We rent driverless carriers and carts to factories and warehouses for weeks at a time, and the units come back knocked about.
We need a low transport vehicle with a lifting top that drives under a cart, lifts it, carries it and sets it down.

1. Quantity: 150 a year, at a works cost of no more than EUR 14,000 each.
2. Our carts have 650 mm clear between the legs and are 950 mm long. Their flat underside stands 510 mm above the floor. The vehicle must not stick out at either end. Carried carts must clear the floor by at least 15 mm.
3. Load: 1,000 kg including the cart. Its centre of mass is up to 350 mm above the platform and 40 mm off its middle.
4. Travel at 1.2 m/s or more with the full load, and turn on the spot. Lift or lower within 8 s.
5. Run an 8-hour shift, moving half of the time and loaded for half of that. The supply is 48 V. It must charge unattended at our floor stations, whose two sprung contacts are 46 mm apart and stand 22 mm above the floor.
6. Floors are sealed concrete, often dusty, with joints and door sills up to 5 mm high.
7. Safety to ISO 3691-4. It must see people ahead and behind, stop when it touches someone, and have a stop control in reach from either side.
8. Whatever takes knocks on the sides and ends must come off on the customer's floor, with hand tools and without a hoist.
9. If it dies under a raised cart, one person must be able to set the cart down and push the vehicle out.
10. Mass no more than 200 kg, for our vans' tail lifts.

# The design

**Under a 510 mm cart**

The cart sets the outside. I make the body 562 mm wide, which leaves 44 mm to each leg for docking error, and 830 mm long over its sensors. The platform's top travels from 483 to 533 mm: 27 mm free on the way in, and 23 mm under the cart's feet when carried.

The tall load on a narrow base is the first danger. Raised, its centre lies 533 + 350 = 883 mm above the floor. With the vehicle's own mass the common centre is near 780 mm high and 34 mm off the middle. The tipping line runs about 201 mm out, so the inner wheels lift at 9.81 x (201 - 34) / 780 = 2.1 m/s2. Lengthwise I estimate 1.6 m/s2. I therefore limit braking and curves to 1.4 m/s2.

**Grip without springs**

Two driven wheels near the middle turn the vehicle on the spot, and casters carry the ends. Six wheels on a rigid frame lose, because a hollow under the driven wheels takes away their grip. Sprung drive wheels lose too. Braking 1,160 kg at 1.4 m/s2 takes 1.6 kN, so at a friction of 0.5 the tyres need 3.2 kN. The empty vehicle weighs only 1.6 kN, and such springs would lift it off its casters.

So each drive wheel shares a rocker with a rear caster, and its grip grows with the load. The pivot lies midway between them, 110 mm behind the wheel and 109 mm before the caster. The wheels get about a third of the weight. The pivot stands 170 mm above the floor, so in forward travel the braking force at the tyre presses the wheel down. Two swivel casters under the frame's front and two pivots make four supports.

Each wheel has a 750 W servo motor of 2.39 N m and a 20:1 right-angle gearbox at 92%: 2.39 x 20 x 0.92 = 44 N m, or 880 N from both 200 mm wheels. Rolling drag is 1,160 x 9.81 x 0.015 = 171 N, which leaves 0.6 m/s2 for starting at rated torque. At 150 rpm the speed is 1.57 m/s. The gearbox's own output bearings carry the wheel; its supplier must confirm up to 3.5 kN there. The pivot runs in two spherical bearings of 78 kN each.

Rockers, cross beam and frame are laser-cut S355, welded. At 150 a year that needs no tools, and only faces and bores that must be true are machined afterwards.

**Four posts, one motor**

A central column would have to take the load's tilting moment, and it would stand where the battery belongs. Four posts, 434 x 576 mm apart, leave the middle free for a 154 x 328 x 248 mm pack. Four lift motors would need synchronising and three more drives. The cost aim decides for one motor, two bevel gearboxes and a link shaft, so the posts cannot get out of step.

Each post stands on a worm screw jack. A rising screw would hang below its shelf when lowered, where the cross beam and the casters need the room. So the screw only turns, and a bronze nut in the hollow post climbs it. With a 25:1 worm and a 5 mm lead, 3,000 rpm gives 10 mm/s. At 23% overall efficiency the motor lifts 2.39 x 25 x 0.233 x 2 pi / 0.005 = 17.5 kN; load and platform need 10.2 kN. The screw's lead angle is atan(5 / (pi x 21.5)) = 4.2 degrees. The 38% efficiency I assume for it means a friction angle of about 6.8, so it holds a resting load without the brake; whether it creeps when shaken is to be tested.

If the platform rests on two diagonal posts, one jack sees about 6 kN. On the screw's 18 mm neck that is 24 MPa. Shims level the four posts to 0.1 mm to avoid that case. The posts are hard-chromed C45, 55 mm across. Each slides in a lined bush and a bronze collar with a wiper against the dust.

**A skirt that feels**

Scanners look ahead and behind. The skirt and both scanners ride on two rods that slide 25 mm either way, against 44 N of spring preload. After about 4 mm a cam forces a safety switch open. At 0.1 m/s that is 4 mm to trip, 4 to react and 3.6 to brake. The skirt stands only 12.5 mm proud of the platform, so contact protection can hold only at that docking speed, and not with a 950 mm cart on top, whose ends touch first. Even without a cart only 0.9 mm is spare, on an assumed reaction time of 40 ms; it must be measured, and docking slowed if it is longer. Pressure strips behind the skirt sense a push from the side.

Skirt, cap and platform shell are vacuum-formed ABS, since injection tools of this size would not pay at 150 a year. The skirt is two halves, each held by four screws from below, so a short key changes a broken half on the spot. End covers and side panels are 1.5 mm steel that can be beaten out and repainted. The right panel covers the fuses and unscrews from outside, even under a load.

**Power, cables and a dead vehicle**

The pack holds 48 V x 40 Ah = 1.9 kWh, an average of 240 W over the shift. It lifts out through hatches in cap and platform. The charge contacts lie 18 mm above the floor, so they press a 22 mm station down by 4 mm, and ramps lead it on. Drives, safety controller, scanners, contactors, gearboxes, bearings and casters are bought. The wheel motors' leads hang in loops that take the rocker's swing, scanner leads have one for the bumper's travel, and no cable goes to the platform.

If it dies under a cart, a key switch opens the brakes, fed from the service socket if the pack is flat. A socket through a plugged hole in the right side then winds the lift down at five turns a millimetre: 115 turns until the cart stands, 250 for the whole stroke.

Assembly runs upward: frame, bumper, rockers, lift units, electrics, cap, platform. The vehicle is then hoisted by four eye bolts for gearmotors and casters. Skirt, covers and battery follow on its wheels.

**What holds and what doesn't**

- Cart fit: met; 562 x 830 mm, 27 mm free on entry, 23 mm under the feet.
- 1,000 kg: lift force met, 17.5 against 10.2 kN. Stability is to be tested. In braking a front caster sees about 4.7 kN of its rated 4.9, which is thin; the front pair needs a higher rating in the same size, which the supplier must confirm.
- Speed: met forward, 1.57 m/s; in reverse the safety controller allows only 0.3. Lift time: met, 5 s. I set the lift drive to no more than its motor's rated torque. At peak, one jack alone could see 35 kN at a hard stop, and the 6 mm pin of its stop ring shears at 26; at rated torque it sees 17.5. That holds for a slow run onto the stop. At 3,000 rpm the rotor alone brings 0.5 x 0.00019 x 314 x 314 = 9 J, of which 23%, or 2 J, reach the ring on top of that force. The pin may then still shear, so a stronger fixing for the ring has to be worked out, and then tested in a run onto the stop at full speed.
- Turning on the spot: to be tested. Swinging the casters round from rest may take about 340 N m. The motors give 2 x 44 x 232 / 100 = 204 rated and 408 at peak.
- Shift: to be tested; I estimate 1.5 of the 1.9 kWh.
- Charging: met on height and spacing, with contacts 18 mm above the floor for a 22 mm station, and 46 mm apart; docking unattended is to be tested.
- Floor: missed. A 5 mm sill takes 0.58 of the front casters' 4.4 kN as push, 2.5 kN against 1.76 at peak; the rear casters' 3.2 kN still takes 1.9. The limit is 2 mm. Larger casters have no room to swivel. Sills need ramps, and dusty floors must still give a friction of 0.5. Braking limit and scanner fields must follow from the grip measured on dust. Can you lay ramps, or shall we redraw both ends for larger casters? In front they would need wheels of more than 140 mm, at which a sill still takes 0.40 x 4.4 = 1.76 kN, and room for them under the lift has yet to be found.
- Stop on touch: missed with a cart on, which stands 60 mm beyond each scanner; without one, to be tested. The carts need pressure edges at both ends and along both sides, which swing out in a turn, with a safety radio to the stop circuit.
- Stop controls: one on each side, 295 mm above the floor; the reach under a cart is to be tested.
- ISO 3691-4: missed. I allow 40 mm for each scanner, while certified ones are usually about 80 mm; the recess must be enlarged to take one, and the bumper plate and the skirt's mounts redrawn round it. Above 0.1 m/s only the scanners protect. With a drive fault and a light, badly placed load, the spring brakes alone can unload some casters. Weaker brakes must prevent that; their torque has to be worked out, and a full load then stops later, which the scanner fields must cover.
- Knocked parts: met for skirt, end covers and side panels. The left panel's screws are reached through the platform, so it and the end covers, which are screwed behind both panels, come off only without a cart. The scanners, which stand out furthest, unscrew from below, and the platform's shell from above once the cart is off. The cap comes off only after the platform, so for the cap this stays open: the platform's weight and a way to lift it off by hand have to be worked out.
- Dead vehicle: to be tested. The means are there, but the winding is slow, and the wrench has only 60 mm where a cart's leg stands beside it.
- Mass: to be weighed. The budget is 160 kg and a sum of the pieces comes to about 176.
- Cost: not costed. The single lift motor, laser-cut frame and vacuum-formed covers serve it.

Nothing locates or weighs the cart, so the stations must keep it within the limits. Load cells at the jacks must block travel with a cart too heavy or off its middle; their place has to be worked out.

Not yet in the model that follows:

- Needed before release: cart edges, certified scanners, front casters, spring brakes, load cells, stop ring fixing, a way to lift the platform off by hand, grip on dust.
- Waiting for your answer: ramps, or both ends redrawn for larger casters, if these can be made to fit.

design.py (build123d, millimetres) builds the pieces and their assembly, and ends with product, the parts list, where each made piece names the folder of its shop programs. Its other words: bodies: what moves as one, the first standing still; joins: how the copies of a body hold; joints: a tree, each at 0 in the pose drawn; stops: copies that meet at the end of a range; couples: gears, screws, belts and cables; followers: pushed along until they touch; rolls: how it runs on the floor; springs: their two ends; cables: drawn only; order: each copy with the way it comes from, and how far; show: about six seconds of the product at work; along: threaded on before the wire is fixed; carries: the load of its use; yearly: how many are made in a year; spec: the ratings, loads, sizes and flows of such a product; drives: what moves each axis; tools: tool points with their payload. Part 1 of 4:

FILE: design.py
"""Compact transport AGV with a four-post lift top. The lamp and the scanner look toward -y; the vehicle's left is +x."""
import math
import re

from build123d import *


# ---------------------------------------------------------------- outside
BODY_X, BODY_Y = 265, 387  # half width and half length of the wall
END_R, CORNER_R = 500, 45
ARC_Y = BODY_Y - END_R  # centre of the rear end's arc
LAND = 5  # flat between corner and end arc of rolled sheet
SEAM_Y, SEAM_GAP = 254, 2
DRAFT = 1.5  # of the vacuum-formed covers
SLOPE = math.tan(math.radians(DRAFT))
SKIRT_Z, SKIRT_H, SKIRT_OUT, SKIRT_R, SKIRT_WALL, SKIRT_GAP = 27, 101, 16, 9, 2.8, 4
SKIRT_SEAM = 0.4  # its two halves meet above and below each scanner
RECESS_Y, RECESS_Z, RECESS_H = 373, 50, 53
SCANNER_Y, SCANNER_D, SCANNER_H, WINDOW_D, WINDOW_H = 385, 40, 52, 60, 7
SCANNER_SEAMS, SCANNER_SEAM_W = (19, 31.5, 44), 1.5
TUB_TOP = 166  # the chassis wall shows above the skirt up to here
COVER_T, COVER_Z, COVER_H = 1.5, 166.5, 174
CAP_Z, CAP_H, CAP_OUT, CAP_R, CAP_WALL = 341, 31, 3.5, 5, 2.6
CAP_TOP, CAP_HOLE = CAP_Z + CAP_H, 65
POST_X, POST_Y, POST_D = 217, 288, 55
COLLAR_D, COLLAR_H = 71, 4
SHELL_Z, SHELL_H, SHELL_OUT, SHELL_WALL = 417, 83, 3.5, 6
BEVEL_H, BEVEL_W, BEVEL_TOP_R, BEVEL_FOOT_R = 30, 18, 10, 30
RIM_SEAM_Z, RIM_SEAM_W, BEVEL_SEAM_Y, BEVEL_SEAM_W, SEAM_DEPTH = 34, 1.5, 122, 2.5, 1
SEAM_RUN_IN = 5  # a bevel seam begins this far under the bevel's foot
FLUTE_D, FLUTE_DEPTH = 6, 0.7  # it runs on down to the rim seam as a shallow flute
INLAY_W, INLAY_L, INLAY_R, INLAY_T, INLAY_GAP = 338, 544, 15, 2, 2
HEIGHT = SHELL_Z + SHELL_H
LAMP_Z, LENS_D = 246, 44
STOP_Y, STOP_Z, STOP_D, STOP_TRAVEL = 206, 295, 40, 3

# ---------------------------------------------------------------- standard sizes
PITCH = {3: 0.5, 4: 0.7, 5: 0.8, 6: 1, 8: 1.25, 10: 1.5}
TAP_DRILL = {3: 2.5, 4: 3.3, 5: 4.2, 6: 5, 8: 6.8, 10: 8.5}
CLEAR = {3: 3.4, 4: 4.5, 5: 5.5, 6: 6.6, 8: 9, 10: 11}
CAP_HEAD = {3: (5.5, 2.5), 4: (7, 3), 5: (8.5, 4), 6: (10, 5), 8: (13, 6), 10: (16, 8)}  # ISO 4762: head, key
SUNK_D, SUNK_KEY, SUNK_SEAT = {4: 8.96, 5: 11.2}, {4: 2.5, 5: 3}, {4: 9.16, 5: 11.4}  # ISO 10642: head, key, countersink
PANEL_HOLE, STOP_HOLE = 22.3, 30.5  # IEC 60947-5-1
B6001 = (12, 28, 8, 17.1)  # bore, outside, width, inner ring
GE20 = (20, 35, 16, 12, 29)  # ISO 12240-1: bore, outside, widths of inner and outer ring, ball
TAPER_BORE, TAPER_OD, TAPER_T, TAPER_CUP = 30, 55, 17, 13  # 32006
TAPER_SHOULDER, CAGE_ROOM = 48.5, 3  # its housing shoulder, and the free depth before its cage
CLIP_GROOVE, CLIP_SLOT = 29.4, 1.3  # DIN 472 28 x 1.2
KEY_W, KEY_L, KEY_DEPTH, KEY_IN = 4, 10, 2.5, 8  # DIN 6885 A 4 x 4 x 10, and its middle from the shaft's end
DOWEL_D, DOWEL_L, DOWEL_SLIP, DOWEL_DEPTH = 6, 12, 6.03, 8  # ISO 2338: half of it is pressed into a plate, half slips into a reamed hole
SPRING_PIN = {4: (0.8, 0.75), 6: (1.2, 1.3), 8: (1.5, 1.8)}  # ISO 8752: wall, tapered end
INSERT_D, INSERT_L = 5, 8  # heat-set, M4

# ---------------------------------------------------------------- running gear
WHEEL_D, WHEEL_W, WHEEL_X, TREAD_T = 200, 50, 232, 8
AXLE_Y, AXLE_Z = 50, WHEEL_D / 2
RIM_D, RIM_BORE, DISC_Z, DISC_T, WHEEL_PILOT, WHEEL_PCD = WHEEL_D - 2 * TREAD_T, 170, 30, 10, 40, 63
LANE_X = 160  # middle of rocker and gearmotor
GEAR_SIDE, GEAR_W, GEAR_NECK, GEAR_BOLT_X, GEAR_BOLT_Y = 110, 88, 68, 31, 38
FLANGE_AT = WHEEL_X - WHEEL_W / 2 + DISC_Z - LANE_X
DRIVE_MOTOR = (80, 19, 95, 32, 18)  # flange, shaft, lengths of stator, brake and encoder
DRIVE_RATIO, DRIVE_RPM, DRIVE_NM, DRIVE_GEARING = 20, 3000, 2.39, 0.92
PIVOT_Y, PIVOT_Z, PIVOT_COLLAR, SWING = 160, 170, 28, 3  # a high pivot: braking presses the drive wheel down
ARM_T, ARM_BORE, ARM_FOOT, ARM_CROWN, ARM_TOP, ARM_TAIL, PAD_T = 25, 25, 140, 196, 143, 333, 10
BEAM_T, BEAM_TOP, BEAM_BELLY = 20, 150, 110
JOURNAL_AT, SEAT_T, SEAT_W, SEAT_H, SEAT_FOOT_W, SEAT_FOOT_H, SEAT_BOLT, SEAT_LIP, SEAT_FLOAT = 24, 20, 46, 44, 76, 12, 30, 31, 0.1
LEDGE_TOP, LEDGE_T, LEDGE_W, LEDGE_END = PIVOT_Z - SEAT_H, 15, 84, 222  # the pivot ledge, from web to side wall
SEAT_DEPTH = (GE20[2] + GE20[3]) / 2 + SEAT_FLOAT
CASTER_X, CASTER_Y, CASTER_H, CASTER_D, CASTER_W, CASTER_TRAIL = 185, 269, 108, 75, 70, 18
CASTER_PLATE, CASTER_BOLTS, CASTER_HOLE = 80, 60, 146
ARM_UNDER = CASTER_H + PAD_T
WELL_X = (112, 220)  # the opening under a gearmotor and its plugs
BUFFER_D, BUFFER_H, UPPER_BUFFER_Y, LOWER_BUFFER_Y = 25, 15, 300, 327
STOP_LUG_TOP = 94  # its buffer meets the rocker's tail after SWING
GUARD_W, GUARD_IN, GUARD_T, GUARD_FOOT, GUARD_BOLT_Y = 52, 112, 1.5, 19, 124

# ---------------------------------------------------------------- bumper
# Skirt and scanners ride on a plate at each end. Two rods join the plates and slide in the chassis; springs centre them, and a cam on each works a safety switch.
BUMPER_TRAVEL = 25  # each way
BUMPER_Y, BUMPER_W, BUMPER_T, BUMPER_Z, BUMPER_TOP = 364, 260, 3, 32, 116  # a plate's outer face; its foot's underside
BUMPER_FOOT, BUMPER_OUT, NICHE_OPENING = BUMPER_Z + BUMPER_T, 11, (66, 63)
ROD_X, ROD_Z, ROD_D, ROD_HALF, ROD_PIN = 99, 64, 12, BUMPER_Y - BUMPER_T, (4, 20)
ROD_BUSH = (12.08, 14, 9, 20, 1)  # bore as fitted, outside, length, flange, its thickness
SPRING_D, SPRING_WIRE, SPRING_COILS, SPRING_FREE, SPRING_L = 18, 1.4, 10, 86, 60  # 22 N each at rest, 44 N at either end of the travel
CAGE_Y, CAGE_W, CAGE_H, CAGE_T, CAGE_BOLT_Y, CAGE_SLOT = 50, 26, 38, 3, 15, (13, 24)
CAM_Y, CAM_D, CAM_L, CAM_LIFT, CAM_FLAT, CAM_RAMP, CAM_PIN_AT = 250, 22, 62, 3.5, 4, 6, 20
ROLLER_D, PLUNGER_D, PLUNGER_TRAVEL = 12, 10, 5  # the contacts open after 2, which is 4 of the bumper's travel
SWITCH_W, SWITCH_DEPTH, SWITCH_HEAD, SWITCH_CASE, SWITCH_TOP, SWITCH_BOLTS = 31, 30, 12, 24, 68, [(-10, 31), (10, 31)]  # heights above the roller's middle
ROLLER_Z = ROD_Z + CAM_D / 2 - CAM_LIFT + ROLLER_D / 2
SKIRT_PAD_X, SKIRT_PAD_T, SKIRT_BOLTS, HOOK_X = (22, 126), 10, [(36, 383), (112, 377)], 5
STRIP_L, STRIP_Z, STRIP_H, STRIP_T, STRIP_LEAD_Y, WALL_BUSH_D = 500, 75, 25, 10, -200, 14

# ---------------------------------------------------------------- chassis
FACING = 1  # milled off after welding: from the top of walls, webs and lugs, and from both sides of a shelf
BASE_Z, BASE_T, BASE_OUT = 30, 8, 8
BASE_TOP = BASE_Z + BASE_T
WALL_T, WALL_H, WALL_SEAM, STRAP_W = 4, TUB_TOP - BASE_TOP, 1.5, 40
TAB_L, TAB_H, TAB_PLAY, WEB_TAB_Y, WALL_TAB_Y, SHELF_TAB_Y = 24, 5, 0.1, 120, 200, 308  # each tab bears on the outboard side of its slot
BAND_Z, WALL_END = SKIRT_Z + SKIRT_H + 2, 275  # beyond WALL_END an end wall is only the band that the skirt slides under
BRIDGE_X, BRIDGE_TOP, BRIDGE_OPENING, DRIVER_HOLE = 134, 150, (90, 88), 8
BRIDGE_Y = ROD_HALF - BUMPER_TRAVEL - ROD_BUSH[4]  # its outer face
WEB_X, WEB_VENT_D, WEB_VENT_Y = 78, 56, (-205, -120, -35, 50)
LUG_L, LUG_W, LUG_T, LUG_BOLT, SIDE_LUG_Y, WEB_LUG_Y = 36, 24, 12, 24, 200, 335
SHELF_T, SHELF_Y, SHELF_IN, FACED_Y = 8, 165, 2, 216  # faced from FACED_Y outward, under jacks and gearbox
SHELF_TOP = TUB_TOP + SHELF_T
BULK_Z = SHELF_TOP + FACING
LANE_GAP_W, LANE_GAP_Y, LANE_GAP_Z = 92, 218, ARM_CROWN + 3  # in shelf and bulkhead: for a wheel motor's end in front, for the pivot at the rear
GROMMET_HOLE, GROMMET_BORE, GROMMET_Y = 30, 24, 304
PILLAR_H = 40
BULK_T, BULK_Y, BULK_TOP, BULK_LIP, BULK_LIP_X, BULK_WING, BULK_WING_Z = 4, 170, CAP_TOP - CAP_WALL - PILLAR_H, 22, 240, 36, (180, 321)
LIP_BOLT_Y = 184
MAGNET_D, MAGNET_H, MAGNET_Y, MAGNET_Z = 25, 6, 150, (198, 305)
COVER_IN = BODY_X - COVER_T - 0.1  # what is welded or held to a cover ends here
BULK_X = COVER_IN - MAGNET_H
TRAY_X, TRAY_Z, TRAY_W, TRAY_T, TRAY_LIP, TRAY_END, TRAY_BOLT_X, TRAY_BOLT_Z, TRAY_GROMMET_Y = 178, 218, 144, 2, 14, 30, 45, 20, -146
LEFT_ROWS, RIGHT_ROWS, EAR_X, EAR_T, CLINCH_HOLE = (-88, -16, 32), (-88, -32, 8, 56, 96, 132), 56, 2, 5.4
CHOPPER_AT, SPEAKER_Y = (82, 300), -222  # the speaker sounds down through the base plate
BAY_X, BAY_Z, BAY_EAR, BAY_H, BAY_DEPTH, RADIO_DEPTH, CONTROLLER_DEPTH = 120, 280, 75, 64, 48, 34, 63
BOARD_W, BOARD_L, BOARD_T, BOARD_Y, BOARD_IN, BOARD_HOLE, STANDOFF_H = 100, 80, 1.6, 102, 5, 3.2, 10
BATTERY_W, BATTERY_L, BATTERY_H = 154, 328, 248
BATTERY_TOP = BASE_TOP + BATTERY_H
BATTERY_PIN_D, BATTERY_PIN_L, BATTERY_PINS = 10, 20, [(58, -120), (58, 120)]  # both on one side: the pack seats one way only
CAP_OPENING, CAP_LID, DECK_OPENING, HATCH, HATCH_T = (162, 336), (176, 384), (180, 390), (202, 412), 4  # the pack lifts out through cap and platform
FOAM_W, FOAM_T, FOAM_SQUEEZED = 26, 6, 4
CLAMP_Z = BATTERY_TOP + FOAM_SQUEEZED
CLAMP_W, CLAMP_LEG, CLAMP_BOLT_X, CLAMP_BOLT_Z = 80, 36, (-25, 0, 25), 20
DUCT_X, DUCT_W, DUCT_L, DUCT_LIP, DUCT_LIP_L = 108, 32, 384, 14, 320
DOOR_H, DOOR_LIP, PANEL_BOSS_D = 174, 14, 18
DOOR_Z = TUB_TOP + DOOR_H / 2
WIND_HOLE = 20  # plugged, in the rear seam of the right side: a socket reaches a worm's hexagon with every cover on
FORK_X, FORK_W, FORK_T, FORK_TIP, KEY_HOLE = 150, 16, 3, 8, 10  # the left panel's forks slide under two screws, which a key reaches through platform and cap
EAR_Y, EAR_H, EAR_BOLT = (142, 280), 30, (152, 247)  # an end cover's ears reach in behind the side panels
BRACKET_T, BRACKET_FOOT, BRACKET_LEG, BRACKET_H, BRACKET_BOLT_X, BRACKET_BOLT_Z = 4, 57, 58, 50, 214, 14
BRACKET_X, STOP_OPENING = BODY_X - COVER_T - 0.5, 45
CONSOLE_Y, CONSOLE_W, CONSOLE_H, CONSOLE_FOOT, CONSOLE_T, CONSOLE_WINDOW = 362, 280, 114, 38, 2, (252, 102)
CONSOLE_Z, CONTROL_X, CONTROL_PITCH, REAR_LAMP_Z = SHELF_TOP + 59, 100, 34, 312
# x and z on the console
CONTROLS = {"key": (-CONTROL_X, CONSOLE_Z + CONTROL_PITCH), "reset": (-CONTROL_X, CONSOLE_Z), "release": (-CONTROL_X, CONSOLE_Z - CONTROL_PITCH),
            "isolator": (CONTROL_X, CONSOLE_Z + 22), "socket": (CONTROL_X, CONSOLE_Z - 30)}
SCREEN_W, SCREEN_H, SCREEN_BOLTS = 120, 76, (132, 64)
FOOT_T, FOOT_W, STIFFENER_Z = 3, 270, 330
HOUSING_WALL, HOUSING_GAP, HOUSING_X, HOUSING_DRAFT, NICHE_R = 3, 2, 154, 1, WINDOW_D / 2 + 4
HOUSING_BOLT_X, HOUSING_BOLT_Z, BOSS_D, BOSS_PILOT, BOSS_DEPTH = 120, (70, 96), 6, 2.3, 7.2
SCANNER_BOLT_X, SPACER_D = 12, 8  # the scanner stands on the bumper plate's foot, on two spacers that pass through its housing's floor
CHARGE_Y, CHARGE_W, CHARGE_L, CHARGE_BOLT_X, CHARGE_FLAT, CHARGE_DROP = 250, 90, 120, 60, 44, 12

# ---------------------------------------------------------------- lift
STROKE, OVERTRAVEL, FINGER_GAP = 50, 3, 25  # between the limit sensors; on to each hard stop; left under the platform at the lower stop
LIFT_DOWN = SHELL_Z - CAP_TOP - FINGER_GAP
LIFT_UP = STROKE + 2 * OVERTRAVEL - LIFT_DOWN
LIFT_MOTOR = (80, 19, 76, 28, 18)
LIFT_RPM, LIFT_NM, BEVEL_GEARING, WORM_GEARING, SCREW_GEARING = 3000, 2.39, 0.93, 0.66, 0.38  # greased
MODULE, TEETH, WORM_PITCH_D, CENTRES, BACKLASH, FACE = 2, 25, 20, 35.2, 0.2, 12
HELIX = math.asin(MODULE / WORM_PITCH_D)
WORM_LEAD = math.pi * MODULE / math.cos(HELIX)
WORM_D, WORM_ROOT, WORM_TIP, WORM_FLANK = WORM_PITCH_D + 2 * MODULE, WORM_PITCH_D - 2.5 * MODULE, 1.4, 40
WORM_HALF, WORM_SEAT, WORM_END, WORM_NECK, SHAFT_D = 15, 27, 58, 14.6, 12
HEX_AF, HEX_L, HEX_BLANK = 10, 10, 11.8  # on a worm's outer end, to wind the lift down by hand
WORM_BACK, WORM_JOURNAL = WORM_SEAT + B6001[2], SHAFT_D + 0.01  # m5
TIP_D = MODULE * (TEETH / math.cos(HELIX) + 2)
SCREW_D, SCREW_LEAD, THREAD_DEPTH, THREAD_TIP, THREAD_FLANK, NUT_BORE = 24, 5, 2.75, 1.8, 30, 19  # Tr24 x 5
BOX_R, BOX_BACK, BOX_FLOOR, BOX_H, NIPPLE_THREAD, DRIFT_D = 40, 54, 4, 54, 6, 5
HUB_L, HUB_D, HUB_SEAT, WHEEL_HUB = 20, 38, 33, 42  # a lift screw between its bearings
HUB_HALF, SCREW_JOURNAL = HUB_L / 2 + TAPER_T, TAPER_BORE + 0.02  # m6
WORM_UP = BOX_FLOOR + HUB_HALF
WORM_Y, WORM_Z = POST_Y - CENTRES, SHELF_TOP + WORM_UP
JACK_BOLT_R, JACK_BOLT_ANGLES = 34, (55, 125, 205, 335)
LID_D, LID_T, LID_SPIGOT, LID_HOLE = 78, 10, 3, 39
SHIM = (TAPER_SHOULDER, TAPER_OD, 0.5)  # its thickness is chosen at assembly for 0.05 of end float
LID_RECESS = WORM_UP + HUB_HALF + SHIM[2] - BOX_H
GUIDE_Z = SHELF_TOP + BOX_H + LID_T
GUIDE_H, GUIDE_D, GUIDE_BORE, GUIDE_FOOT = CAP_TOP - CAP_WALL - GUIDE_Z, 72, 57, 70
BUSH_OD, BUSH_L, BUSH_AT, VENT_D, VENT_AT = 60, 30, 68, 3, 37
COLLAR_THREAD, COLLAR_PITCH, COLLAR_ENGAGE, COLLAR_L = 64, 1.5, 14, 34
RELIEF_D, RELIEF_W, NECK_D, NECK_W = 64.5, 4, 62, 3  # run-outs of that thread in guide and collar
SPANNER_D, SPANNER_R, SPANNER_DEPTH = 3, 32, 2  # holes for a pin spanner in the collar
SENSOR_D, SENSOR_PITCH, SENSOR_L, SENSOR_GAP = 8, 1, 40, 1.2
HEAD_D, HEAD_H, SPIGOT_D, SPIGOT_L, PIN_D, PIN_L, PIN_SUNK = 44, 6, 36, 30, 8, 14, 0.5  # the nut's flange and spigot, and its two pins in the post
NUT_L = HEAD_H + SPIGOT_L
SCREW_NECK, SCREW_RELIEF, M8_DEPTH, M5_DEPTH = 18, 9, 18, 13
SENSOR_AT = [LID_SPIGOT + HEAD_H + 0.5 + OVERTRAVEL + k * STROKE for k in (0, 1)]  # where the post's chamfered foot passes
NUT_Z = GUIDE_Z + LID_SPIGOT + LIFT_DOWN  # underside of the nut's flange
RING_D, RING_H, RING_PIN = 32, 16, (6, 30)  # the upper hard stop, on the screw's top
THREAD_TOP = NUT_Z + NUT_L + LIFT_UP - WORM_Z
SCREW_TOP = THREAD_TOP + RING_H
SCREW_PHASE = (NUT_Z - WORM_Z + SCREW_LEAD / 2) % SCREW_LEAD
FRAME_Z, LEVEL_SHIM = 438, 1  # cut from 0.3 to 2 thick, and chosen at assembly to bring the four posts within 0.1 of one height
POST_Z, POST_TOP, POST_BORE, POST_HOLLOW, POST_PILOT, POST_BOLT_R = NUT_Z + HEAD_H, FRAME_Z - LEVEL_SHIM, 35, 140, 8, 14
POST_L, POST_FIT = POST_TOP - POST_Z, POST_D - 0.08  # f7 once chromed
BEVEL_X, BEVEL_BOX, BEVEL_NECK, BEVEL_SHAFT, BEVEL_BOLTS = 96, 2 * WORM_UP, 39, 53, 50
COUPLING_D, COUPLING_L, COUPLING_GAP, LINK_HOLE, MUFF_L = 30, 42, 10, 34, 48
CROSS_FROM = BEVEL_SHAFT + COUPLING_GAP
CROSS_L = BEVEL_X + POST_X - WORM_END - COUPLING_GAP - CROSS_FROM
DECK_T, DECK_IN, RIB_X, RIB_Y = 4, 22, 110, 216
DECK_Z = HEIGHT - SHELL_WALL - DECK_T
RIB_H, RIB_T = DECK_Z - FRAME_Z, 8  # side and end ribs; the ribs round the hatch are as thin as the plate
SOCKET_D, SOCKET_TOP_D, SOCKET_KNEE, SOCKET_BORE, SOCKET_FLOOR, SOCKET_ACCESS = 60, 51, 38, 44, 15, 14
SOCKET_HOLE, SOCKET_CLEAR = POST_PILOT + 2, 10  # each post finds its own place, 1 mm each way, before its screws are tightened
SHELL_BOLTS = [(x, y) for x in (-145, 145) for y in (-245, 245)] + [(-145, 0), (145, 0)]
EYE_SEAT = 24  # under the inlay: four M8 eye bolts lift the whole vehicle

SIDES = (1, -1)  # left, right
UP = (Align.CENTER, Align.CENTER, Align.MIN)
DOWN = (Align.CENTER, Align.CENTER, Align.MAX)


def both(x, y):
    """Four places, mirrored about both axes."""
    return [(sx * x, sy * y) for sy in (-1, 1) for sx in SIDES]


def polar(r, angle):
    return r * math.cos(math.radians(angle)), r * math.sin(math.radians(angle))


JACK_BOLTS = [polar(JACK_BOLT_R, a) for a in JACK_BOLT_ANGLES]
POST_BOLTS = [polar(POST_BOLT_R, 120 * k) for k in range(3)]
WHEEL_BOLTS = [polar(WHEEL_PCD / 2, 60 * k) for k in range(6)]
JACK_DOWELS = [(s * JACK_BOLT_R, 0) for s in SIDES]
GEAR_DOWELS = [(s * GEAR_BOLT_X, 0) for s in SIDES]
SHELF_BOLTS = [(s * x, y) for x, y in ((BODY_X - WALL_T - LUG_BOLT, SIDE_LUG_Y), (WEB_X - LUG_BOLT, WEB_LUG_Y)) for s in SIDES]
SEAT_MID = JOURNAL_AT + SEAT_T / 2
SEAT_BOLTS = [(s * LANE_X + x, PIVOT_Y + y) for s in SIDES for x, y in both(SEAT_MID, SEAT_BOLT)]
SEAT_DOWELS = [(s * LANE_X + k * SEAT_MID, PIVOT_Y) for s in SIDES for k in SIDES]
EYES, FORK_BOLTS = both(RIB_X, RIB_Y + DECK_T / 2 + LUG_BOLT), [(FORK_X, s * LIP_BOLT_Y) for s in SIDES]
GUARD_BOLTS, CAGE_BOLTS = [(x, AXLE_Y + y) for x, y in both(WHEEL_X, GUARD_BOLT_Y)], [(x, CAGE_Y + y) for x, y in both(ROD_X, CAGE_BOLT_Y)]
SPRING_PINS = [CAGE_Y + s * (SPRING_L + ROD_PIN[0]) / 2 for s in SIDES]  # along a bumper rod
# Tapped, drilled and reamed holes, by size
BASE_TAPS = {5: GUARD_BOLTS + CAGE_BOLTS + [(s * CHARGE_BOLT_X, CHARGE_Y) for s in SIDES], 4: [(s * EAR_X, SPEAKER_Y) for s in SIDES]}
BASE_REAMED = {BATTERY_PIN_D: BATTERY_PINS}
LEDGE_TAPS, LEDGE_REAMED = {8: SEAT_BOLTS[:4]}, {DOWEL_D: SEAT_DOWELS[:2]}
FOOT_HOLES = {CLEAR[3]: [(s * SCANNER_BOLT_X, SCANNER_Y) for s in SIDES], CLEAR[4]: [(s * x, y) for s in SIDES for x, y in SKIRT_BOLTS]}  # in a bumper plate
RODS = [(s * ROD_X, ROD_Z) for s in SIDES]
WEB_BOLTS = [(CAM_Y + x, ROLLER_Z + y - BASE_TOP) for x, y in SWITCH_BOLTS]  # M4, for a bumper switch
HOUSING_BOLTS = [(s * HOUSING_BOLT_X, z) for z in HOUSING_BOLT_Z for s in SIDES]
CHOPPER_BOLTS = [(CHOPPER_AT[0] + s * EAR_X, CHOPPER_AT[1]) for s in SIDES]
SHELF_TAPS = {6: [(s * LANE_X, UPPER_BUFFER_Y) for s in SIDES], 4: CHOPPER_BOLTS}
SHELF_HOLES = {CLEAR[5]: [(s * POST_X + x, POST_Y + y) for s in SIDES for x, y in JACK_BOLTS],
               CLEAR[6]: [(s * BEVEL_X + x, WORM_Y + y) for s in SIDES for x, y in both(BEVEL_BOLTS / 2, BEVEL_BOLTS / 2)]}
SHELF_REAMED = {DOWEL_D: [(s * POST_X + x, POST_Y + y) for s in SIDES for x, y in JACK_DOWELS]}
BOARD_BOLTS = both(BOARD_W / 2 - BOARD_IN, BOARD_L / 2 - BOARD_IN)
TRAY_EARS = [(s * EAR_X, y) for y in sorted({*LEFT_ROWS, *RIGHT_ROWS}) for s in SIDES]
# M4 holes in the bulkhead's web (x, z) and in its lip (x)
BRACKET_BOLTS = [(-BRACKET_BOLT_X, STOP_Z + s * BRACKET_BOLT_Z) for s in SIDES]
BULK_HOLES = ([(s * BAY_X + e * BAY_EAR, BAY_Z) for s in SIDES for e in SIDES] + [(s * TRAY_X + e * TRAY_BOLT_X, TRAY_Z + TRAY_BOLT_Z) for s in SIDES for e in SIDES]
              + [(x, CLAMP_Z + CLAMP_BOLT_Z) for x in CLAMP_BOLT_X] + BRACKET_BOLTS)
LIP_HOLES = (-FORK_X, -DUCT_X, 0, DUCT_X, FORK_X)

# Turned profiles: (diameter, z) or (diameter, z, chamfer); outside and bore, each from the lower end up
PIVOT_END, PIVOT_JOURNAL, PIVOT_PRESS = JOURNAL_AT + GE20[2], GE20[0] + 0.01, ARM_BORE + 0.05  # k5 in the bearings, tight in the arm
PIVOT_OUT = [(PIVOT_JOURNAL, -PIVOT_END, 1), (PIVOT_JOURNAL, -JOURNAL_AT), (ARM_BORE - 0.2, -JOURNAL_AT, 0.5), (ARM_BORE - 0.2, -ARM_T / 2 - 1), (PIVOT_PRESS, -ARM_T / 2), (PIVOT_PRESS, ARM_T / 2),
             (PIVOT_COLLAR, ARM_T / 2), (PIVOT_COLLAR, JOURNAL_AT, 0.5), (PIVOT_JOURNAL, JOURNAL_AT), (PIVOT_JOURNAL, PIVOT_END, 1)]
CENTRE_OUT = [(RIM_D, 0), (RIM_D, WHEEL_W)]
CENTRE_IN = [(RIM_BORE, 0, 1), (RIM_BORE, DISC_Z), (WHEEL_PILOT, DISC_Z, 1), (WHEEL_PILOT, DISC_Z + DISC_T, 0.5), (RIM_BORE, DISC_Z + DISC_T), (RIM_BORE, WHEEL_W, 0.5)]
WORM_OUT = [(HEX_BLANK, -WORM_BACK - HEX_L, 0.9), (HEX_BLANK, -WORM_BACK - 0.5), (WORM_JOURNAL, -WORM_BACK), (WORM_JOURNAL, -WORM_SEAT), (WORM_NECK, -WORM_SEAT), (WORM_NECK, -WORM_HALF), (WORM_D, -WORM_HALF, 3), (WORM_D, WORM_HALF, 3), (WORM_NECK, WORM_HALF),
            (WORM_NECK, WORM_SEAT), (WORM_JOURNAL, WORM_SEAT), (WORM_JOURNAL, WORM_BACK + 1), (SHAFT_D - 0.02, WORM_BACK + 2), (SHAFT_D - 0.02, WORM_END, 0.5)]
HUB_FIT, TAIL_FIT, HUB_KEY_Z = HUB_SEAT - 0.02, SCREW_NECK - 0.04, (HUB_L - FACE) / 4
SCREW_OUT = [(SCREW_JOURNAL, -HUB_HALF, 0.5), (SCREW_JOURNAL, -HUB_L / 2), (HUB_D, -HUB_L / 2), (HUB_D, -FACE / 2), (HUB_FIT, -FACE / 2), (HUB_FIT, HUB_L / 2, 0.5),
             (SCREW_JOURNAL, HUB_L / 2), (SCREW_JOURNAL, HUB_HALF, 0.5), (SCREW_NECK, HUB_HALF), (SCREW_NECK, HUB_HALF + SCREW_RELIEF), (SCREW_D, HUB_HALF + SCREW_RELIEF),
             (SCREW_D, THREAD_TOP, 2), (TAIL_FIT, THREAD_TOP), (TAIL_FIT, SCREW_TOP, 0.5)]
NUT_OUT = [(HEAD_D, 0, 0.5), (HEAD_D, HEAD_H, 0.5), (SPIGOT_D - 0.04, HEAD_H), (SPIGOT_D - 0.04, NUT_L, 1)]
NUT_IN = [(NUT_BORE, 0, 1.5), (NUT_BORE, NUT_L, 1.5)]
RING_OUT, RING_IN = [(RING_D, 0, 0.5), (RING_D, RING_H, 0.5)], [(SCREW_NECK, 0, 0.5), (SCREW_NECK, RING_H, 0.5)]
POST_OUT = [(POST_FIT, 0, 1), (POST_FIT, POST_L, 1), (POST_PILOT, POST_L), (POST_PILOT, POST_L + 5, 1)]
POST_IN = [(SPIGOT_D, 0, 0.5), (SPIGOT_D, SPIGOT_L + 2), (POST_BORE, SPIGOT_L + 2), (POST_BORE, POST_HOLLOW), (0, POST_HOLLOW), (0, POST_L + 5)]
LID_OUT = [(LID_D, 0, 0.5), (LID_D, LID_T), (GUIDE_BORE - 0.04, LID_T), (GUIDE_BORE - 0.04, LID_T + LID_SPIGOT, 0.5)]
LID_IN = [(TAPER_OD, 0, 0.5), (TAPER_OD, LID_RECESS), (TAPER_SHOULDER, LID_RECESS), (TAPER_SHOULDER, LID_RECESS + CAGE_ROOM), (LID_HOLE, LID_RECESS + CAGE_ROOM), (LID_HOLE, LID_T + LID_SPIGOT, 0.5)]
GUIDE_OUT = [(LID_D, 0, 0.5), (LID_D, GUIDE_FOOT), (GUIDE_D, GUIDE_FOOT + 3), (GUIDE_D, GUIDE_H, 0.5)]
GUIDE_IN = [(GUIDE_BORE, 0, 0.5), (GUIDE_BORE, BUSH_AT), (BUSH_OD, BUSH_AT), (BUSH_OD, GUIDE_H - COLLAR_ENGAGE - RELIEF_W, 1), (RELIEF_D, GUIDE_H - COLLAR_ENGAGE - RELIEF_W),
            (RELIEF_D, GUIDE_H - COLLAR_ENGAGE), (COLLAR_THREAD, GUIDE_H - COLLAR_ENGAGE), (COLLAR_THREAD, GUIDE_H)]
COLLAR_OUT = [(BUSH_OD - 0.04, -COLLAR_L, 0.5), (BUSH_OD - 0.04, -COLLAR_ENGAGE - 1), (COLLAR_THREAD, -COLLAR_ENGAGE - 1, 1), (COLLAR_THREAD, -NECK_W), (NECK_D, -NECK_W), (NECK_D, 0), (COLLAR_D, 0), (COLLAR_D, COLLAR_H, 1)]
WIPER_AT, WIPER_W, WIPER_GROOVE = -1, 2.5, 58.3  # for an O-ring 55 x 2
COLLAR_IN = [(POST_D + 0.03, -COLLAR_L, 0.5), (POST_D + 0.03, WIPER_AT), (WIPER_GROOVE, WIPER_AT), (WIPER_GROOVE, WIPER_AT + WIPER_W), (POST_D + 0.03, WIPER_AT + WIPER_W), (POST_D + 0.03, COLLAR_H, 0.5)]
SOCKET_OUT = [(SOCKET_D, 0), (SOCKET_D, SOCKET_KNEE), (SOCKET_TOP_D, RIB_H)]
SOCKET_IN = [(SOCKET_HOLE, 0, 0.5), (SOCKET_HOLE, SOCKET_FLOOR), (SOCKET_BORE, SOCKET_FLOOR), (SOCKET_BORE, RIB_H, 0.5)]
CROSS_OUT = [(SHAFT_D, 0, 0.5), (SHAFT_D, CROSS_L, 0.5)]
CAM_HALF = [(CAM_D - 2 * CAM_LIFT, CAM_FLAT / 2), (CAM_D, CAM_FLAT / 2 + CAM_RAMP), (CAM_D, CAM_L / 2)]
CAM_OUT, CAM_IN = [(d, -z) for d, z in CAM_HALF[::-1]] + CAM_HALF, [(ROD_D + 0.1, -CAM_L / 2), (ROD_D + 0.1, CAM_L / 2)]


# ================================================================ shared sketches and features
def end_angle(land=0):
    """Half the angle that an end's arc spans, in radians."""
    return math.asin((BODY_X - CORNER_R) / math.hypot(END_R - CORNER_R, land)) - math.atan2(land, END_R - CORNER_R)


def corner_y(land=0):
    """Where the straight side ends."""
    return ARC_Y + (END_R - CORNER_R) * math.cos(end_angle(land)) - land * math.sin(end_angle(land))


def outline(offset, land=0):
    """The body's plan, grown by offset."""
    sin, cos = math.sin(end_angle(land)), math.cos(end_angle(land))
    side = (BODY_X + offset, corner_y(land))
    corner = (BODY_X - CORNER_R + (CORNER_R + offset) * sin, corner_y(land) + (CORNER_R + offset) * cos)
    arc = ((END_R + offset) * sin, ARC_Y + (END_R + offset) * cos)
    with BuildSketch() as plan:
        with BuildLine():
            for k in SIDES:
                Line((k * side[0], -side[1]), (k * side[0], side[1]))
                ThreePointArc((arc[0], k * arc[1]), (0, k * (BODY_Y + offset)), (-arc[0], k * arc[1]))
            for sx, sy in both(1, 1):
                TangentArc((sx * side[0], sy * side[1]), (sx * corner[0], sy * corner[1]), tangent=(0, sy))
                if land:
                    Line((sx * corner[0], sy * corner[1]), (sx * arc[0], sy * arc[1]))
        make_face()
    return plan.sketch


def wrap(thickness, start):
    """Plan of a sheet that is rolled round one end, from y = start on one side to the same on the other."""
    outer, inner = outline(0, LAND), outline(-thickness, LAND)
    with BuildSketch() as plan:
        add(outer)
        add(inner, mode=Mode.SUBTRACT)
        with Locations((0, start)):
            Rectangle(4 * BODY_X, BODY_Y, align=(Align.CENTER, Align.MIN), mode=Mode.INTERSECT)
    return plan.sketch


def dome(offset, height, radius, wall=0):
    """A drafted, round-edged body on the plan; with wall, the room inside it."""
    with BuildPart() as solid:
        extrude(Pos(0, 0, -2) * outline(offset - wall + 2 * SLOPE), height - wall + 2, dir=(0, 0, 1), taper=DRAFT)
        fillet(solid.edges().group_by(Axis.Z)[-1], radius - wall)
    return solid.part


def bevelled(wall=0):
    """The platform's outer body; with wall, the room inside it."""
    lean = math.atan2(BEVEL_W, BEVEL_H)
    knee = SHELL_H - BEVEL_H - wall * math.tan((lean + math.radians(DRAFT)) / 2)
    with BuildPart() as solid:
        extrude(Pos(0, 0, -2) * outline(SHELL_OUT - wall + 2 * SLOPE), knee + 2, dir=(0, 0, 1), taper=DRAFT)
        extrude(solid.faces().sort_by(Axis.Z)[-1], SHELL_H - wall - knee, taper=math.degrees(lean))
        fillet(solid.edges().filter_by_position(Axis.Z, knee - 0.1, knee + 0.1), BEVEL_FOOT_R - wall)
        fillet(solid.edges().group_by(Axis.Z)[-1], BEVEL_TOP_R - wall)
    return solid.part


def chamfered(points):
    """The corners (diameter, z) of a closed profile, with each chamfer worked out."""
    corners = []
    for before, point, after in zip(points[-1:] + points, points, points[1:] + points[:1]):
        for other in (before, after) if len(point) > 2 else ():
            share = point[2] / math.hypot((other[0] - point[0]) / 2, other[1] - point[1])
            corners.append((point[0] + (other[0] - point[0]) * share, point[1] + (other[1] - point[1]) * share))
        corners += [point] if len(point) == 2 else []
    return corners


def section(outside, bore=None):
    """Half section of a turned piece, to be revolved about z."""
    bore = bore or [(0, outside[0][1]), (0, outside[-1][1])]
    with BuildSketch(Plane.XZ) as half:
        Polygon(*[(d / 2, z) for d, z in chamfered(outside + bore[::-1])], align=None)
    return half.sketch


def folded(points, thickness):
    """Section of a folded strip whose middle runs through the points; the inner radius is one thickness."""
    with BuildSketch() as strip:
        with BuildLine():
            FilletPolyline(*points, radius=1.5 * thickness)
            offset(amount=thickness / 2, side=Side.BOTH, kind=Kind.ARC)
        make_face()
        for end, inner in ((points[0], points[1]), (points[-1], points[-2])):
            with Locations(Location(end, math.degrees(math.atan2(end[1] - inner[1], end[0] - inner[0])))):
                Rectangle(thickness, 1.2 * thickness, align=(Align.MIN, Align.CENTER), mode=Mode.SUBTRACT)
    return strip.sketch


def channel(width, leg, thickness):
    """Section of a U that stands on y = 0, by its outside sizes."""
    x, y = (width - thickness) / 2, thickness / 2
    return folded([(-x, leg), (-x, y), (x, y), (x, leg)], thickness)


def blind_tap(d, depth):
    """A tapped hole down from the current places, drilled three pitches deeper."""
    Cylinder(d / 2, depth, align=DOWN, mode=Mode.SUBTRACT)
    Cylinder(TAP_DRILL[d] / 2, depth + 3 * PITCH[d], align=DOWN, mode=Mode.SUBTRACT)


def thread_groove(root_d, depth, tip, flank, lead):
    """One right-hand turn of a trapezoid groove from +x at z = 0; a negative depth opens it inward."""
    reach = depth + math.copysign(0.3, depth)
    wide = tip / 2 + abs(reach) * math.tan(math.radians(flank / 2))
    with BuildPart() as turn:
        with BuildLine():
            Helix(lead, lead, root_d / 2)
        with BuildSketch(Plane.XZ):
            Polygon((root_d / 2, -tip / 2), (root_d / 2 + reach, -wide), (root_d / 2 + reach, wide), (root_d / 2, tip / 2), align=None)
        sweep(is_frenet=True)
    return turn.part


def keyway(z, d=SHAFT_D):
    """Cuts the keyway of a shaft that lies along z, on its +x side."""
    with BuildSketch(Plane.YZ.offset(d / 2 - KEY_DEPTH)) as slot:
        with Locations((0, z)):
            SlotOverall(KEY_L, KEY_W, rotation=90)
    extrude(slot.sketch, KEY_W, mode=Mode.SUBTRACT)


def tab():
    """Stands on y = 0, with a lead-in."""
    with BuildSketch() as flat:
        Rectangle(TAB_L, TAB_H, align=(Align.CENTER, Align.MIN))
        chamfer(flat.vertices().group_by(Axis.Y)[-1], 1)
    return flat.sketch


def slots(x, y, width):
    """Takes four tabs whose outboard faces lie at x."""
    with BuildSketch() as flat:
        with Locations(*both(x + TAB_PLAY - width / 2, y)):
            Rectangle(width, TAB_L + 2 * TAB_PLAY)
    return flat.sketch


# ================================================================ chassis
def make_base_plate():
    """Its ends stand back by the bumper's travel."""
    tab_slots = [slots(WEB_X + WALL_T, WEB_TAB_Y, BASE_T), slots(BODY_X, WALL_TAB_Y, BASE_T)]
    with BuildPart() as plate:
        with BuildSketch():
            RectangleRounded(2 * (BODY_X + BASE_OUT), 2 * WALL_END, 4)
            RectangleRounded(2 * BRIDGE_X, 2 * BRIDGE_Y, 2)
            with BuildSketch(mode=Mode.SUBTRACT) as wells:  # wheel, guard and gearmotor drop out through these
                with Locations(*[(s * WHEEL_X, AXLE_Y) for s in SIDES]):
                    Rectangle(GUARD_W + 4, 2 * (GUARD_IN + 2 * GUARD_T))
                with Locations(*[(s * sum(WELL_X) / 2, -CASTER_Y) for s in SIDES]):
                    Rectangle(WELL_X[1] - WELL_X[0], CASTER_Y + AXLE_Y + GEAR_SIDE / 2 + 10, align=(Align.CENTER, Align.MIN))
                fillet(wells.vertices(), 4)
            with Locations(*both(CASTER_X, CASTER_Y)):
                Circle(CASTER_HOLE / 2, mode=Mode.SUBTRACT)
            with Locations((0, CHARGE_Y)):
                RectangleRounded(CHARGE_W + 2, CHARGE_L + 2, 2, mode=Mode.SUBTRACT)
            with GridLocations(0, 104, 1, 3):  # air for the battery
                RectangleRounded(90, 88, 15, mode=Mode.SUBTRACT)
            with Locations((0, -CHARGE_Y)):
                RectangleRounded(90, CHARGE_L, 15, mode=Mode.SUBTRACT)
            add(tab_slots, mode=Mode.SUBTRACT)
            for d, places in {**BASE_TAPS, **BASE_REAMED}.items():
                with Locations(*places):
                    Circle(d / 2, mode=Mode.SUBTRACT)
        extrude(amount=BASE_T)
    return plate.part


def make_side_wall(stock=0):
    """With stock, before its top is milled."""
    foot = tab()
    with BuildPart() as wall:
        with BuildSketch():
            Rectangle(2 * SEAM_Y - WALL_SEAM, WALL_H + stock, align=(Align.CENTER, Align.MIN))
            with Locations(*[Location((s * WALL_TAB_Y, 0), 180) for s in SIDES]):
                add(foot)
            with Locations((STRIP_LEAD_Y, STRIP_Z + STRIP_H / 2 - BASE_TOP)):  # behind the skirt
                Circle(WALL_BUSH_D / 2, mode=Mode.SUBTRACT)
        extrude(amount=WALL_T)
    return wall.part


def make_end_wall():
    with BuildPart() as wall:
        extrude(wrap(WALL_T, SEAM_Y + WALL_SEAM / 2), WALL_H)
        with Locations((0, WALL_END)):  # room for the bumper's travel
            Box(3 * BODY_X, BODY_Y, BAND_Z - BASE_TOP, align=(Align.CENTER, Align.MIN, Align.MIN), mode=Mode.SUBTRACT)
    return wall.part


def make_seam_strap():
    """Welded behind each upright seam of the walls, which stays open to the outside."""
    with BuildPart() as strap:
        with BuildSketch():
            Rectangle(STRAP_W, WALL_H - FACING, align=(Align.CENTER, Align.MIN))
        extrude(amount=WALL_T)
    return strap.part


def make_bridge():
    """Drawn in the vehicle's x and z. It ties the webs' ends and guides the bumper rods; at the rear its shoulders carry the stop lugs."""
    tip, shoulder, inner = LANE_X + LUG_L - LUG_BOLT, STOP_LUG_TOP - LUG_T, WEB_X - 2 * TAB_PLAY
    half = [(BRIDGE_X, BASE_TOP), (BRIDGE_X, BASE_TOP + 12), (tip, shoulder - 6), (tip, shoulder), (BRIDGE_X, shoulder), (BRIDGE_X, BAND_Z), (inner, BAND_Z), (inner, BRIDGE_TOP)]
    with BuildPart() as bridge:
        with BuildSketch():
            Polygon(*half, *[(-x, z) for x, z in half[::-1]], align=None)
            with Locations((0, BASE_TOP)):  # for the scanner housing and its leads
                RectangleRounded(BRIDGE_OPENING[0], 2 * BRIDGE_OPENING[1], 16, mode=Mode.SUBTRACT)
            for d, places in ((DRIVER_HOLE, HOUSING_BOLTS), (ROD_BUSH[1], RODS)):
                with Locations(*places):
                    Circle(d / 2, mode=Mode.SUBTRACT)
        extrude(amount=WALL_T)
    return bridge.part


def make_web(stock=0):
    """With stock, before its top is milled."""
    tongue, nose = tab(), ARC_Y + math.sqrt((END_R - WALL_T) ** 2 - (WEB_X + WALL_T) ** 2) - TAB_PLAY
    with BuildPart() as web:
        with BuildSketch():
            Rectangle(2 * (BRIDGE_Y - WALL_T), WALL_H, align=(Align.CENTER, Align.MIN))
            with Locations((0, BAND_Z - BASE_TOP)):  # on over the bridges to the end walls
                Rectangle(2 * nose, TUB_TOP - BAND_Z + stock, align=(Align.CENTER, Align.MIN))
            with Locations(*[Location((s * WEB_TAB_Y, 0), 180) for s in SIDES], *[(s * SHELF_TAB_Y, WALL_H) for s in SIDES]):
                add(tongue)
            with Locations((-CASTER_Y, ARM_UNDER - BASE_TOP)):  # the cross beam lies in here
                Rectangle(BEAM_T + 4 * TAB_PLAY, WALL_H, align=(Align.CENTER, Align.MIN), mode=Mode.SUBTRACT)
            with Locations(*[(y, WALL_H / 2) for y in WEB_VENT_Y]):  # air for the battery
                Circle(WEB_VENT_D / 2, mode=Mode.SUBTRACT)
            with Locations(*WEB_BOLTS):
                Circle(4 / 2, mode=Mode.SUBTRACT)
        extrude(amount=WALL_T)
    return web.part


def make_cross_beam():
    """Drawn in the vehicle's x and z, from wall to wall; its belly sets it between the webs."""
    inner, end = WEB_X - 2 * TAB_PLAY, BODY_X - 2 * WALL_T - TAB_PLAY
    half = [(inner - 2, BEAM_BELLY), (inner, BEAM_BELLY + 4), (inner, ARM_UNDER), (end, ARM_UNDER), (end, BEAM_TOP)]
    with BuildPart() as beam:
        with BuildSketch():
            Polygon(*half, *[(-x, z) for x, z in half[::-1]], align=None)
        extrude(amount=BEAM_T)
    return beam.part


def make_pivot_ledge():
    """Carries a rocker's two bearing seats, and passes behind the wheel guard to the side wall; the other one is turned over."""
    inner, outer, front, rear = WEB_X + WALL_T, BODY_X - WALL_T - TAB_PLAY, PIVOT_Y - LEDGE_W / 2, PIVOT_Y + LEDGE_W / 2
    step, behind = LANE_X + JOURNAL_AT + SEAT_T, AXLE_Y + GUARD_IN + 3 * GUARD_T
    with BuildPart() as ledge:
        with BuildSketch() as flat:
            Polygon((inner, front), (step, front), (step, behind), (outer, behind), (outer, LEDGE_END), (step, LEDGE_END), (step - SEAT_T, rear), (inner, rear), align=None)
            fillet(flat.vertices().filter_by_position(Axis.X, LANE_X, WHEEL_X), 6)
            for d, places in {**LEDGE_TAPS, **LEDGE_REAMED}.items():
                with Locations(*places):
                    Circle(d / 2, mode=Mode.SUBTRACT)
        extrude(amount=LEDGE_T)
    return ledge.part


def tapped_lug(thread, thickness):
    with BuildPart() as lug:
        with BuildSketch() as flat:
            Rectangle(LUG_L, LUG_W, align=(Align.MIN, Align.CENTER))
            fillet(flat.vertices().group_by(Axis.X)[-1], 6)
            with Locations((LUG_BOLT, 0)):
                Circle(thread / 2, mode=Mode.SUBTRACT)
        extrude(amount=thickness)
    return lug.part


def make_stop_lug():
    """On the rear bridge, under a rocker's tail."""
    return tapped_lug(6, LUG_T)


def make_lug(stock=0):
    """Holds a shelf down; with stock, before its top is milled."""
    return tapped_lug(8, LUG_T - FACING + stock)


def make_eye_lug():
    """Under the deck plate, for an eye bolt."""
    return tapped_lug(8, LUG_T)


def shelf_outline():
    plan, tab_slots = outline(-SHELF_IN), slots(WEB_X + WALL_T, SHELF_TAB_Y, SHELF_T + 2 * FACING)
    with BuildSketch() as flat:
        add(plan)
        with Locations((0, SHELF_Y)):
            Rectangle(4 * BODY_X, BODY_Y, align=(Align.CENTER, Align.MIN), mode=Mode.INTERSECT)
        with Locations(*[(s * LANE_X, LANE_GAP_Y) for s in SIDES]):
            RectangleRounded(LANE_GAP_W, 120, 5, align=(Align.CENTER, Align.MAX), mode=Mode.SUBTRACT)
        add(tab_slots, mode=Mode.SUBTRACT)
        for d, places in (*SHELF_TAPS.items(), *SHELF_HOLES.items(), *SHELF_REAMED.items(), (CLEAR[8], SHELF_BOLTS), (GROMMET_HOLE, [(0, GROMMET_Y)])):
            with Locations(*places):
                Circle(d / 2, mode=Mode.SUBTRACT)
    return flat.sketch

def make_shelf():
    """Its underside and the jacks' seats are milled parallel after welding, within 0.03 across a seat."""
    with BuildPart() as shelf:
        extrude(shelf_outline(), SHELF_T + FACING)
        with Locations((0, FACED_Y, SHELF_T)):
            Box(3 * BODY_X, BODY_Y, FACING, align=(Align.CENTER, Align.MIN, Align.MIN), mode=Mode.SUBTRACT)
    return shelf.part


def bulkhead_cuts():
    with BuildSketch() as cuts:
        with Locations((0, (SHELF_TOP + BATTERY_TOP) / 2 + 8)):  # lets the air from the battery through
            SlotOverall(84, 56, rotation=90)
        with Locations(*[(s * BEVEL_X, WORM_Z) for s in SIDES]):  # for the lift's link shaft
            Circle(LINK_HOLE / 2)
        with Locations(*[(s * LANE_X, LANE_GAP_Z) for s in SIDES]):
            RectangleRounded(LANE_GAP_W, 60, 10, align=(Align.CENTER, Align.MAX))
    return cuts.sketch


def make_bulkhead():
    """Stands on the shelf, in the vehicle's x and z, its inboard face on y = 0."""
    t, low, high = BULK_T, *BULK_WING_Z
    wings = Pos(0, t, low) * Rot(0, 0, 180) * channel(2 * BULK_X, BULK_WING, t)
    lip = Plane.YZ * folded([(t / 2, high), (t / 2, BULK_TOP - t / 2), (BULK_LIP, BULK_TOP - t / 2)], t)
    cuts = bulkhead_cuts()
    with BuildPart() as wall:
        extrude(wings, high - low, dir=(0, 0, 1))
        extrude(lip, BULK_LIP_X, both=True)
        with Locations((0, t / 2, BULK_Z)):
            Box(2 * BULK_LIP_X, t, low - BULK_Z, align=UP)
        with BuildSketch(Plane.XZ):
            with Locations(*BULK_HOLES):
                Circle(4 / 2)
            add(cuts)
        extrude(amount=-t, mode=Mode.SUBTRACT)
        with Locations(*[(s * BULK_X, MAGNET_Y - BULK_Y, z) for s in SIDES for z in MAGNET_Z]):
            Cylinder(4 / 2, 3 * t, rotation=(0, 90, 0), mode=Mode.SUBTRACT)
        with Locations(*[(s * BULK_X, EAR_BOLT[0] - BULK_Y, EAR_BOLT[1]) for s in SIDES]):
            Cylinder(5 / 2, 3 * t, rotation=(0, 90, 0), mode=Mode.SUBTRACT)
        with Locations(*[(x, LIP_BOLT_Y - BULK_Y, BULK_TOP) for x in LIP_HOLES]):
            Hole(4 / 2, t)
    return wall.part


# ================================================================ running gear
def make_rocker_arm():
    """Drawn in the vehicle's y and z."""
    over = AXLE_Z + GEAR_SIDE / 2 + PAD_T
    with BuildPart() as arm:
        with BuildSketch() as flat:
            Polygon((AXLE_Y - 44, over), (AXLE_Y + 62, over), (PIVOT_Y - 18, ARM_FOOT), (PIVOT_Y + 32, ARM_FOOT), (CASTER_Y - 44, ARM_UNDER), (ARM_TAIL, ARM_UNDER), (ARM_TAIL, ARM_TOP),
                    (CASTER_Y - 36, ARM_TOP), (PIVOT_Y + 18, ARM_CROWN), (AXLE_Y, ARM_CROWN), (AXLE_Y - 44, over + 12), align=None)
            fillet(flat.vertices(), 5)
            with Locations((PIVOT_Y, PIVOT_Z)):
                Circle(ARM_BORE / 2, mode=Mode.SUBTRACT)
        extrude(amount=ARM_T)
    return arm.part


def make_gearbox_plate():
    with BuildPart() as plate:
        with BuildSketch():
            RectangleRounded(GEAR_W, GEAR_SIDE - 4, 8)
            with Locations(*both(GEAR_BOLT_X, GEAR_BOLT_Y)):
                Circle(10 / 2, mode=Mode.SUBTRACT)
            with Locations(*GEAR_DOWELS):
                Circle(DOWEL_D / 2, mode=Mode.SUBTRACT)
        extrude(amount=PAD_T)
    return plate.part


def make_caster_plate():
    with BuildPart() as plate:
        with BuildSketch():
            RectangleRounded(CASTER_PLATE, CASTER_PLATE, 8)
            with GridLocations(CASTER_BOLTS, CASTER_BOLTS, 2, 2):
                Circle(8 / 2, mode=Mode.SUBTRACT)
        extrude(amount=PAD_T)
    return plate.part


def make_pivot_shaft():
    with BuildPart() as shaft:
        revolve(section(PIVOT_OUT), Axis.Z)
    return shaft.part


def seat_outline(stock=0):
    """With stock, before its foot is milled."""
    with BuildSketch() as flat:
        with Locations((0, -SEAT_H - stock)):
            Rectangle(SEAT_FOOT_W, SEAT_FOOT_H + stock, align=(Align.CENTER, Align.MIN))
            Rectangle(SEAT_W, SEAT_H + stock, align=(Align.CENTER, Align.MIN))
        Circle(SEAT_W / 2)
        fillet(flat.vertices().group_by(Axis.Y)[1].filter_by(lambda v: abs(v.X) > SEAT_BOLT), 1)
    return flat.sketch


def make_bearing_seat():
    with BuildPart() as seat:
        extrude(seat_outline(), SEAT_T)
        revolve(section([(GE20[1] + 1, 0), (GE20[1], 0.5), (GE20[1], SEAT_DEPTH), (SEAT_LIP, SEAT_DEPTH), (SEAT_LIP, SEAT_T)]), Axis.Z, mode=Mode.SUBTRACT)  # H7
        with Locations(*[(s * SEAT_BOLT, 0, SEAT_T / 2) for s in SIDES]):
            Cylinder(CLEAR[8] / 2, 3 * SEAT_H, rotation=(90, 0, 0), mode=Mode.SUBTRACT)
        with Locations(Location((0, -SEAT_H, SEAT_T / 2), (90, 0, 0))):
            Hole(DOWEL_SLIP / 2, DOWEL_DEPTH)
    return seat.part


def make_wheel_centre():
    with BuildPart() as centre:
        revolve(section(CENTRE_OUT, CENTRE_IN), Axis.Z)
        with Locations(*[(x, y, DISC_Z + DISC_T) for x, y in WHEEL_BOLTS]):
            Hole(CLEAR[8] / 2, DISC_T)
    return centre.part


def make_tread():
    with BuildPart() as tread:
        Cylinder(WHEEL_D / 2, WHEEL_W, align=UP)
        fillet(tread.edges().filter_by(GeomType.CIRCLE), 4)
        Cylinder(RIM_D / 2, WHEEL_W, align=UP, mode=Mode.SUBTRACT)
    return tread.part


def guard_line():
    """The middle of the wheel guard's strip, in y and z; its feet lie under the base plate."""
    t, axle = GUARD_T, AXLE_Z - BASE_Z + GUARD_T
    far = GUARD_IN + t / 2
    near = far * math.tan(math.radians(22.5))
    half = [(GUARD_IN + GUARD_FOOT, t / 2), (far, t / 2), (far, axle + near), (near, axle + far)]
    return half + [(-y, z) for y, z in half[::-1]]


def make_wheel_guard():
    with BuildPart() as guard:
        extrude(Plane.YZ * folded(guard_line(), GUARD_T), GUARD_W / 2, both=True)
        with Locations(*[(0, s * GUARD_BOLT_Y, GUARD_T) for s in SIDES]):
            Hole(CLEAR[5] / 2, GUARD_T)
    return guard.part


# ================================================================ lift
def housing_outline():
    with BuildSketch() as plan:
        Circle(BOX_R)
        Rectangle(2 * BOX_R, BOX_BACK, align=(Align.CENTER, Align.MAX))
        fillet(plan.vertices().group_by(Axis.Y)[0], 1)
    return plan.sketch


def make_jack_housing():
    """The lift screw stands on z; the worm lies along x, on the -y side."""
    with BuildPart() as box:
        extrude(housing_outline(), BOX_H)
        revolve(section([(TAPER_SHOULDER, 0), (TAPER_SHOULDER, BOX_FLOOR), (TAPER_OD, BOX_FLOOR), (TAPER_OD, BOX_H - 0.5), (TAPER_OD + 1, BOX_H)]), Axis.Z, mode=Mode.SUBTRACT)
        half = [(B6001[1], WORM_BACK), (CLIP_GROOVE, WORM_BACK), (CLIP_GROOVE, WORM_BACK + CLIP_SLOT), (B6001[1], WORM_BACK + CLIP_SLOT), (B6001[1], BOX_R - 0.5), (B6001[1] + 1, BOX_R)]
        bore = Plane.YZ.location * section([(d, -z) for d, z in half[::-1]] + half)
        revolve(Pos(0, -CENTRES, WORM_UP) * bore, Axis((0, -CENTRES, WORM_UP), (1, 0, 0)), mode=Mode.SUBTRACT)
        with Locations(*JACK_BOLTS):
            Hole(CLEAR[5] / 2)
        with Locations(*JACK_DOWELS):  # a drift reaches each dowel from above
            Hole(DRIFT_D / 2)
            Cylinder(DOWEL_SLIP / 2, DOWEL_DEPTH, align=UP, mode=Mode.SUBTRACT)
        with Locations(Location((0, -BOX_BACK, WORM_UP), (90, 0, 0))):
            Hole(NIPPLE_THREAD / 2, BOX_BACK - CENTRES)
    return box.part


def make_jack_lid():
    with BuildPart() as lid:
        revolve(section(LID_OUT, LID_IN), Axis.Z)
        with Locations(*JACK_BOLTS):
            Hole(CLEAR[5] / 2)
    return lid.part


def make_guide():
    with BuildPart() as guide:
        revolve(section(GUIDE_OUT, GUIDE_IN), Axis.Z)
        with Locations(*[Location((x, y, 0), (180, 0, 0)) for x, y in JACK_BOLTS]):
            blind_tap(5, M5_DEPTH)
        with Locations(*[(-LID_D / 2, 0, z) for z in SENSOR_AT]):  # M8 x 1 for the limit sensors
            Cylinder(SENSOR_D / 2, LID_D / 2, rotation=(0, 90, 0), mode=Mode.SUBTRACT)
        with Locations((-LID_D / 2, 0, VENT_AT)):  # lets the air under the post in and out
            Cylinder(VENT_D / 2, LID_D / 2, rotation=(0, 90, 0), mode=Mode.SUBTRACT)
    return guide.part


def make_collar():
    with BuildPart() as collar:
        revolve(section(COLLAR_OUT, COLLAR_IN), Axis.Z)
        with Locations(*[(s * SPANNER_R, 0, COLLAR_H) for s in SIDES]):  # for a pin spanner
            Hole(SPANNER_D / 2, SPANNER_DEPTH)
    return collar.part


def make_worm():
    groove = thread_groove(WORM_ROOT, (WORM_D - WORM_ROOT) / 2, WORM_TIP, WORM_FLANK, WORM_LEAD)
    with BuildPart() as worm:
        revolve(section(WORM_OUT), Axis.Z)
        for k in range(-3, 3):
            add(Pos(0, 0, k * WORM_LEAD) * groove, mode=Mode.SUBTRACT, clean=False)
        keyway(WORM_END - KEY_IN)
        with BuildSketch(Plane.XY.offset(-WORM_BACK - 0.5)):
            Circle(HEX_BLANK)
            RegularPolygon(HEX_AF / 2, 6, major_radius=False, mode=Mode.SUBTRACT)
        extrude(amount=-HEX_L, mode=Mode.SUBTRACT, clean=False)
    return worm.part
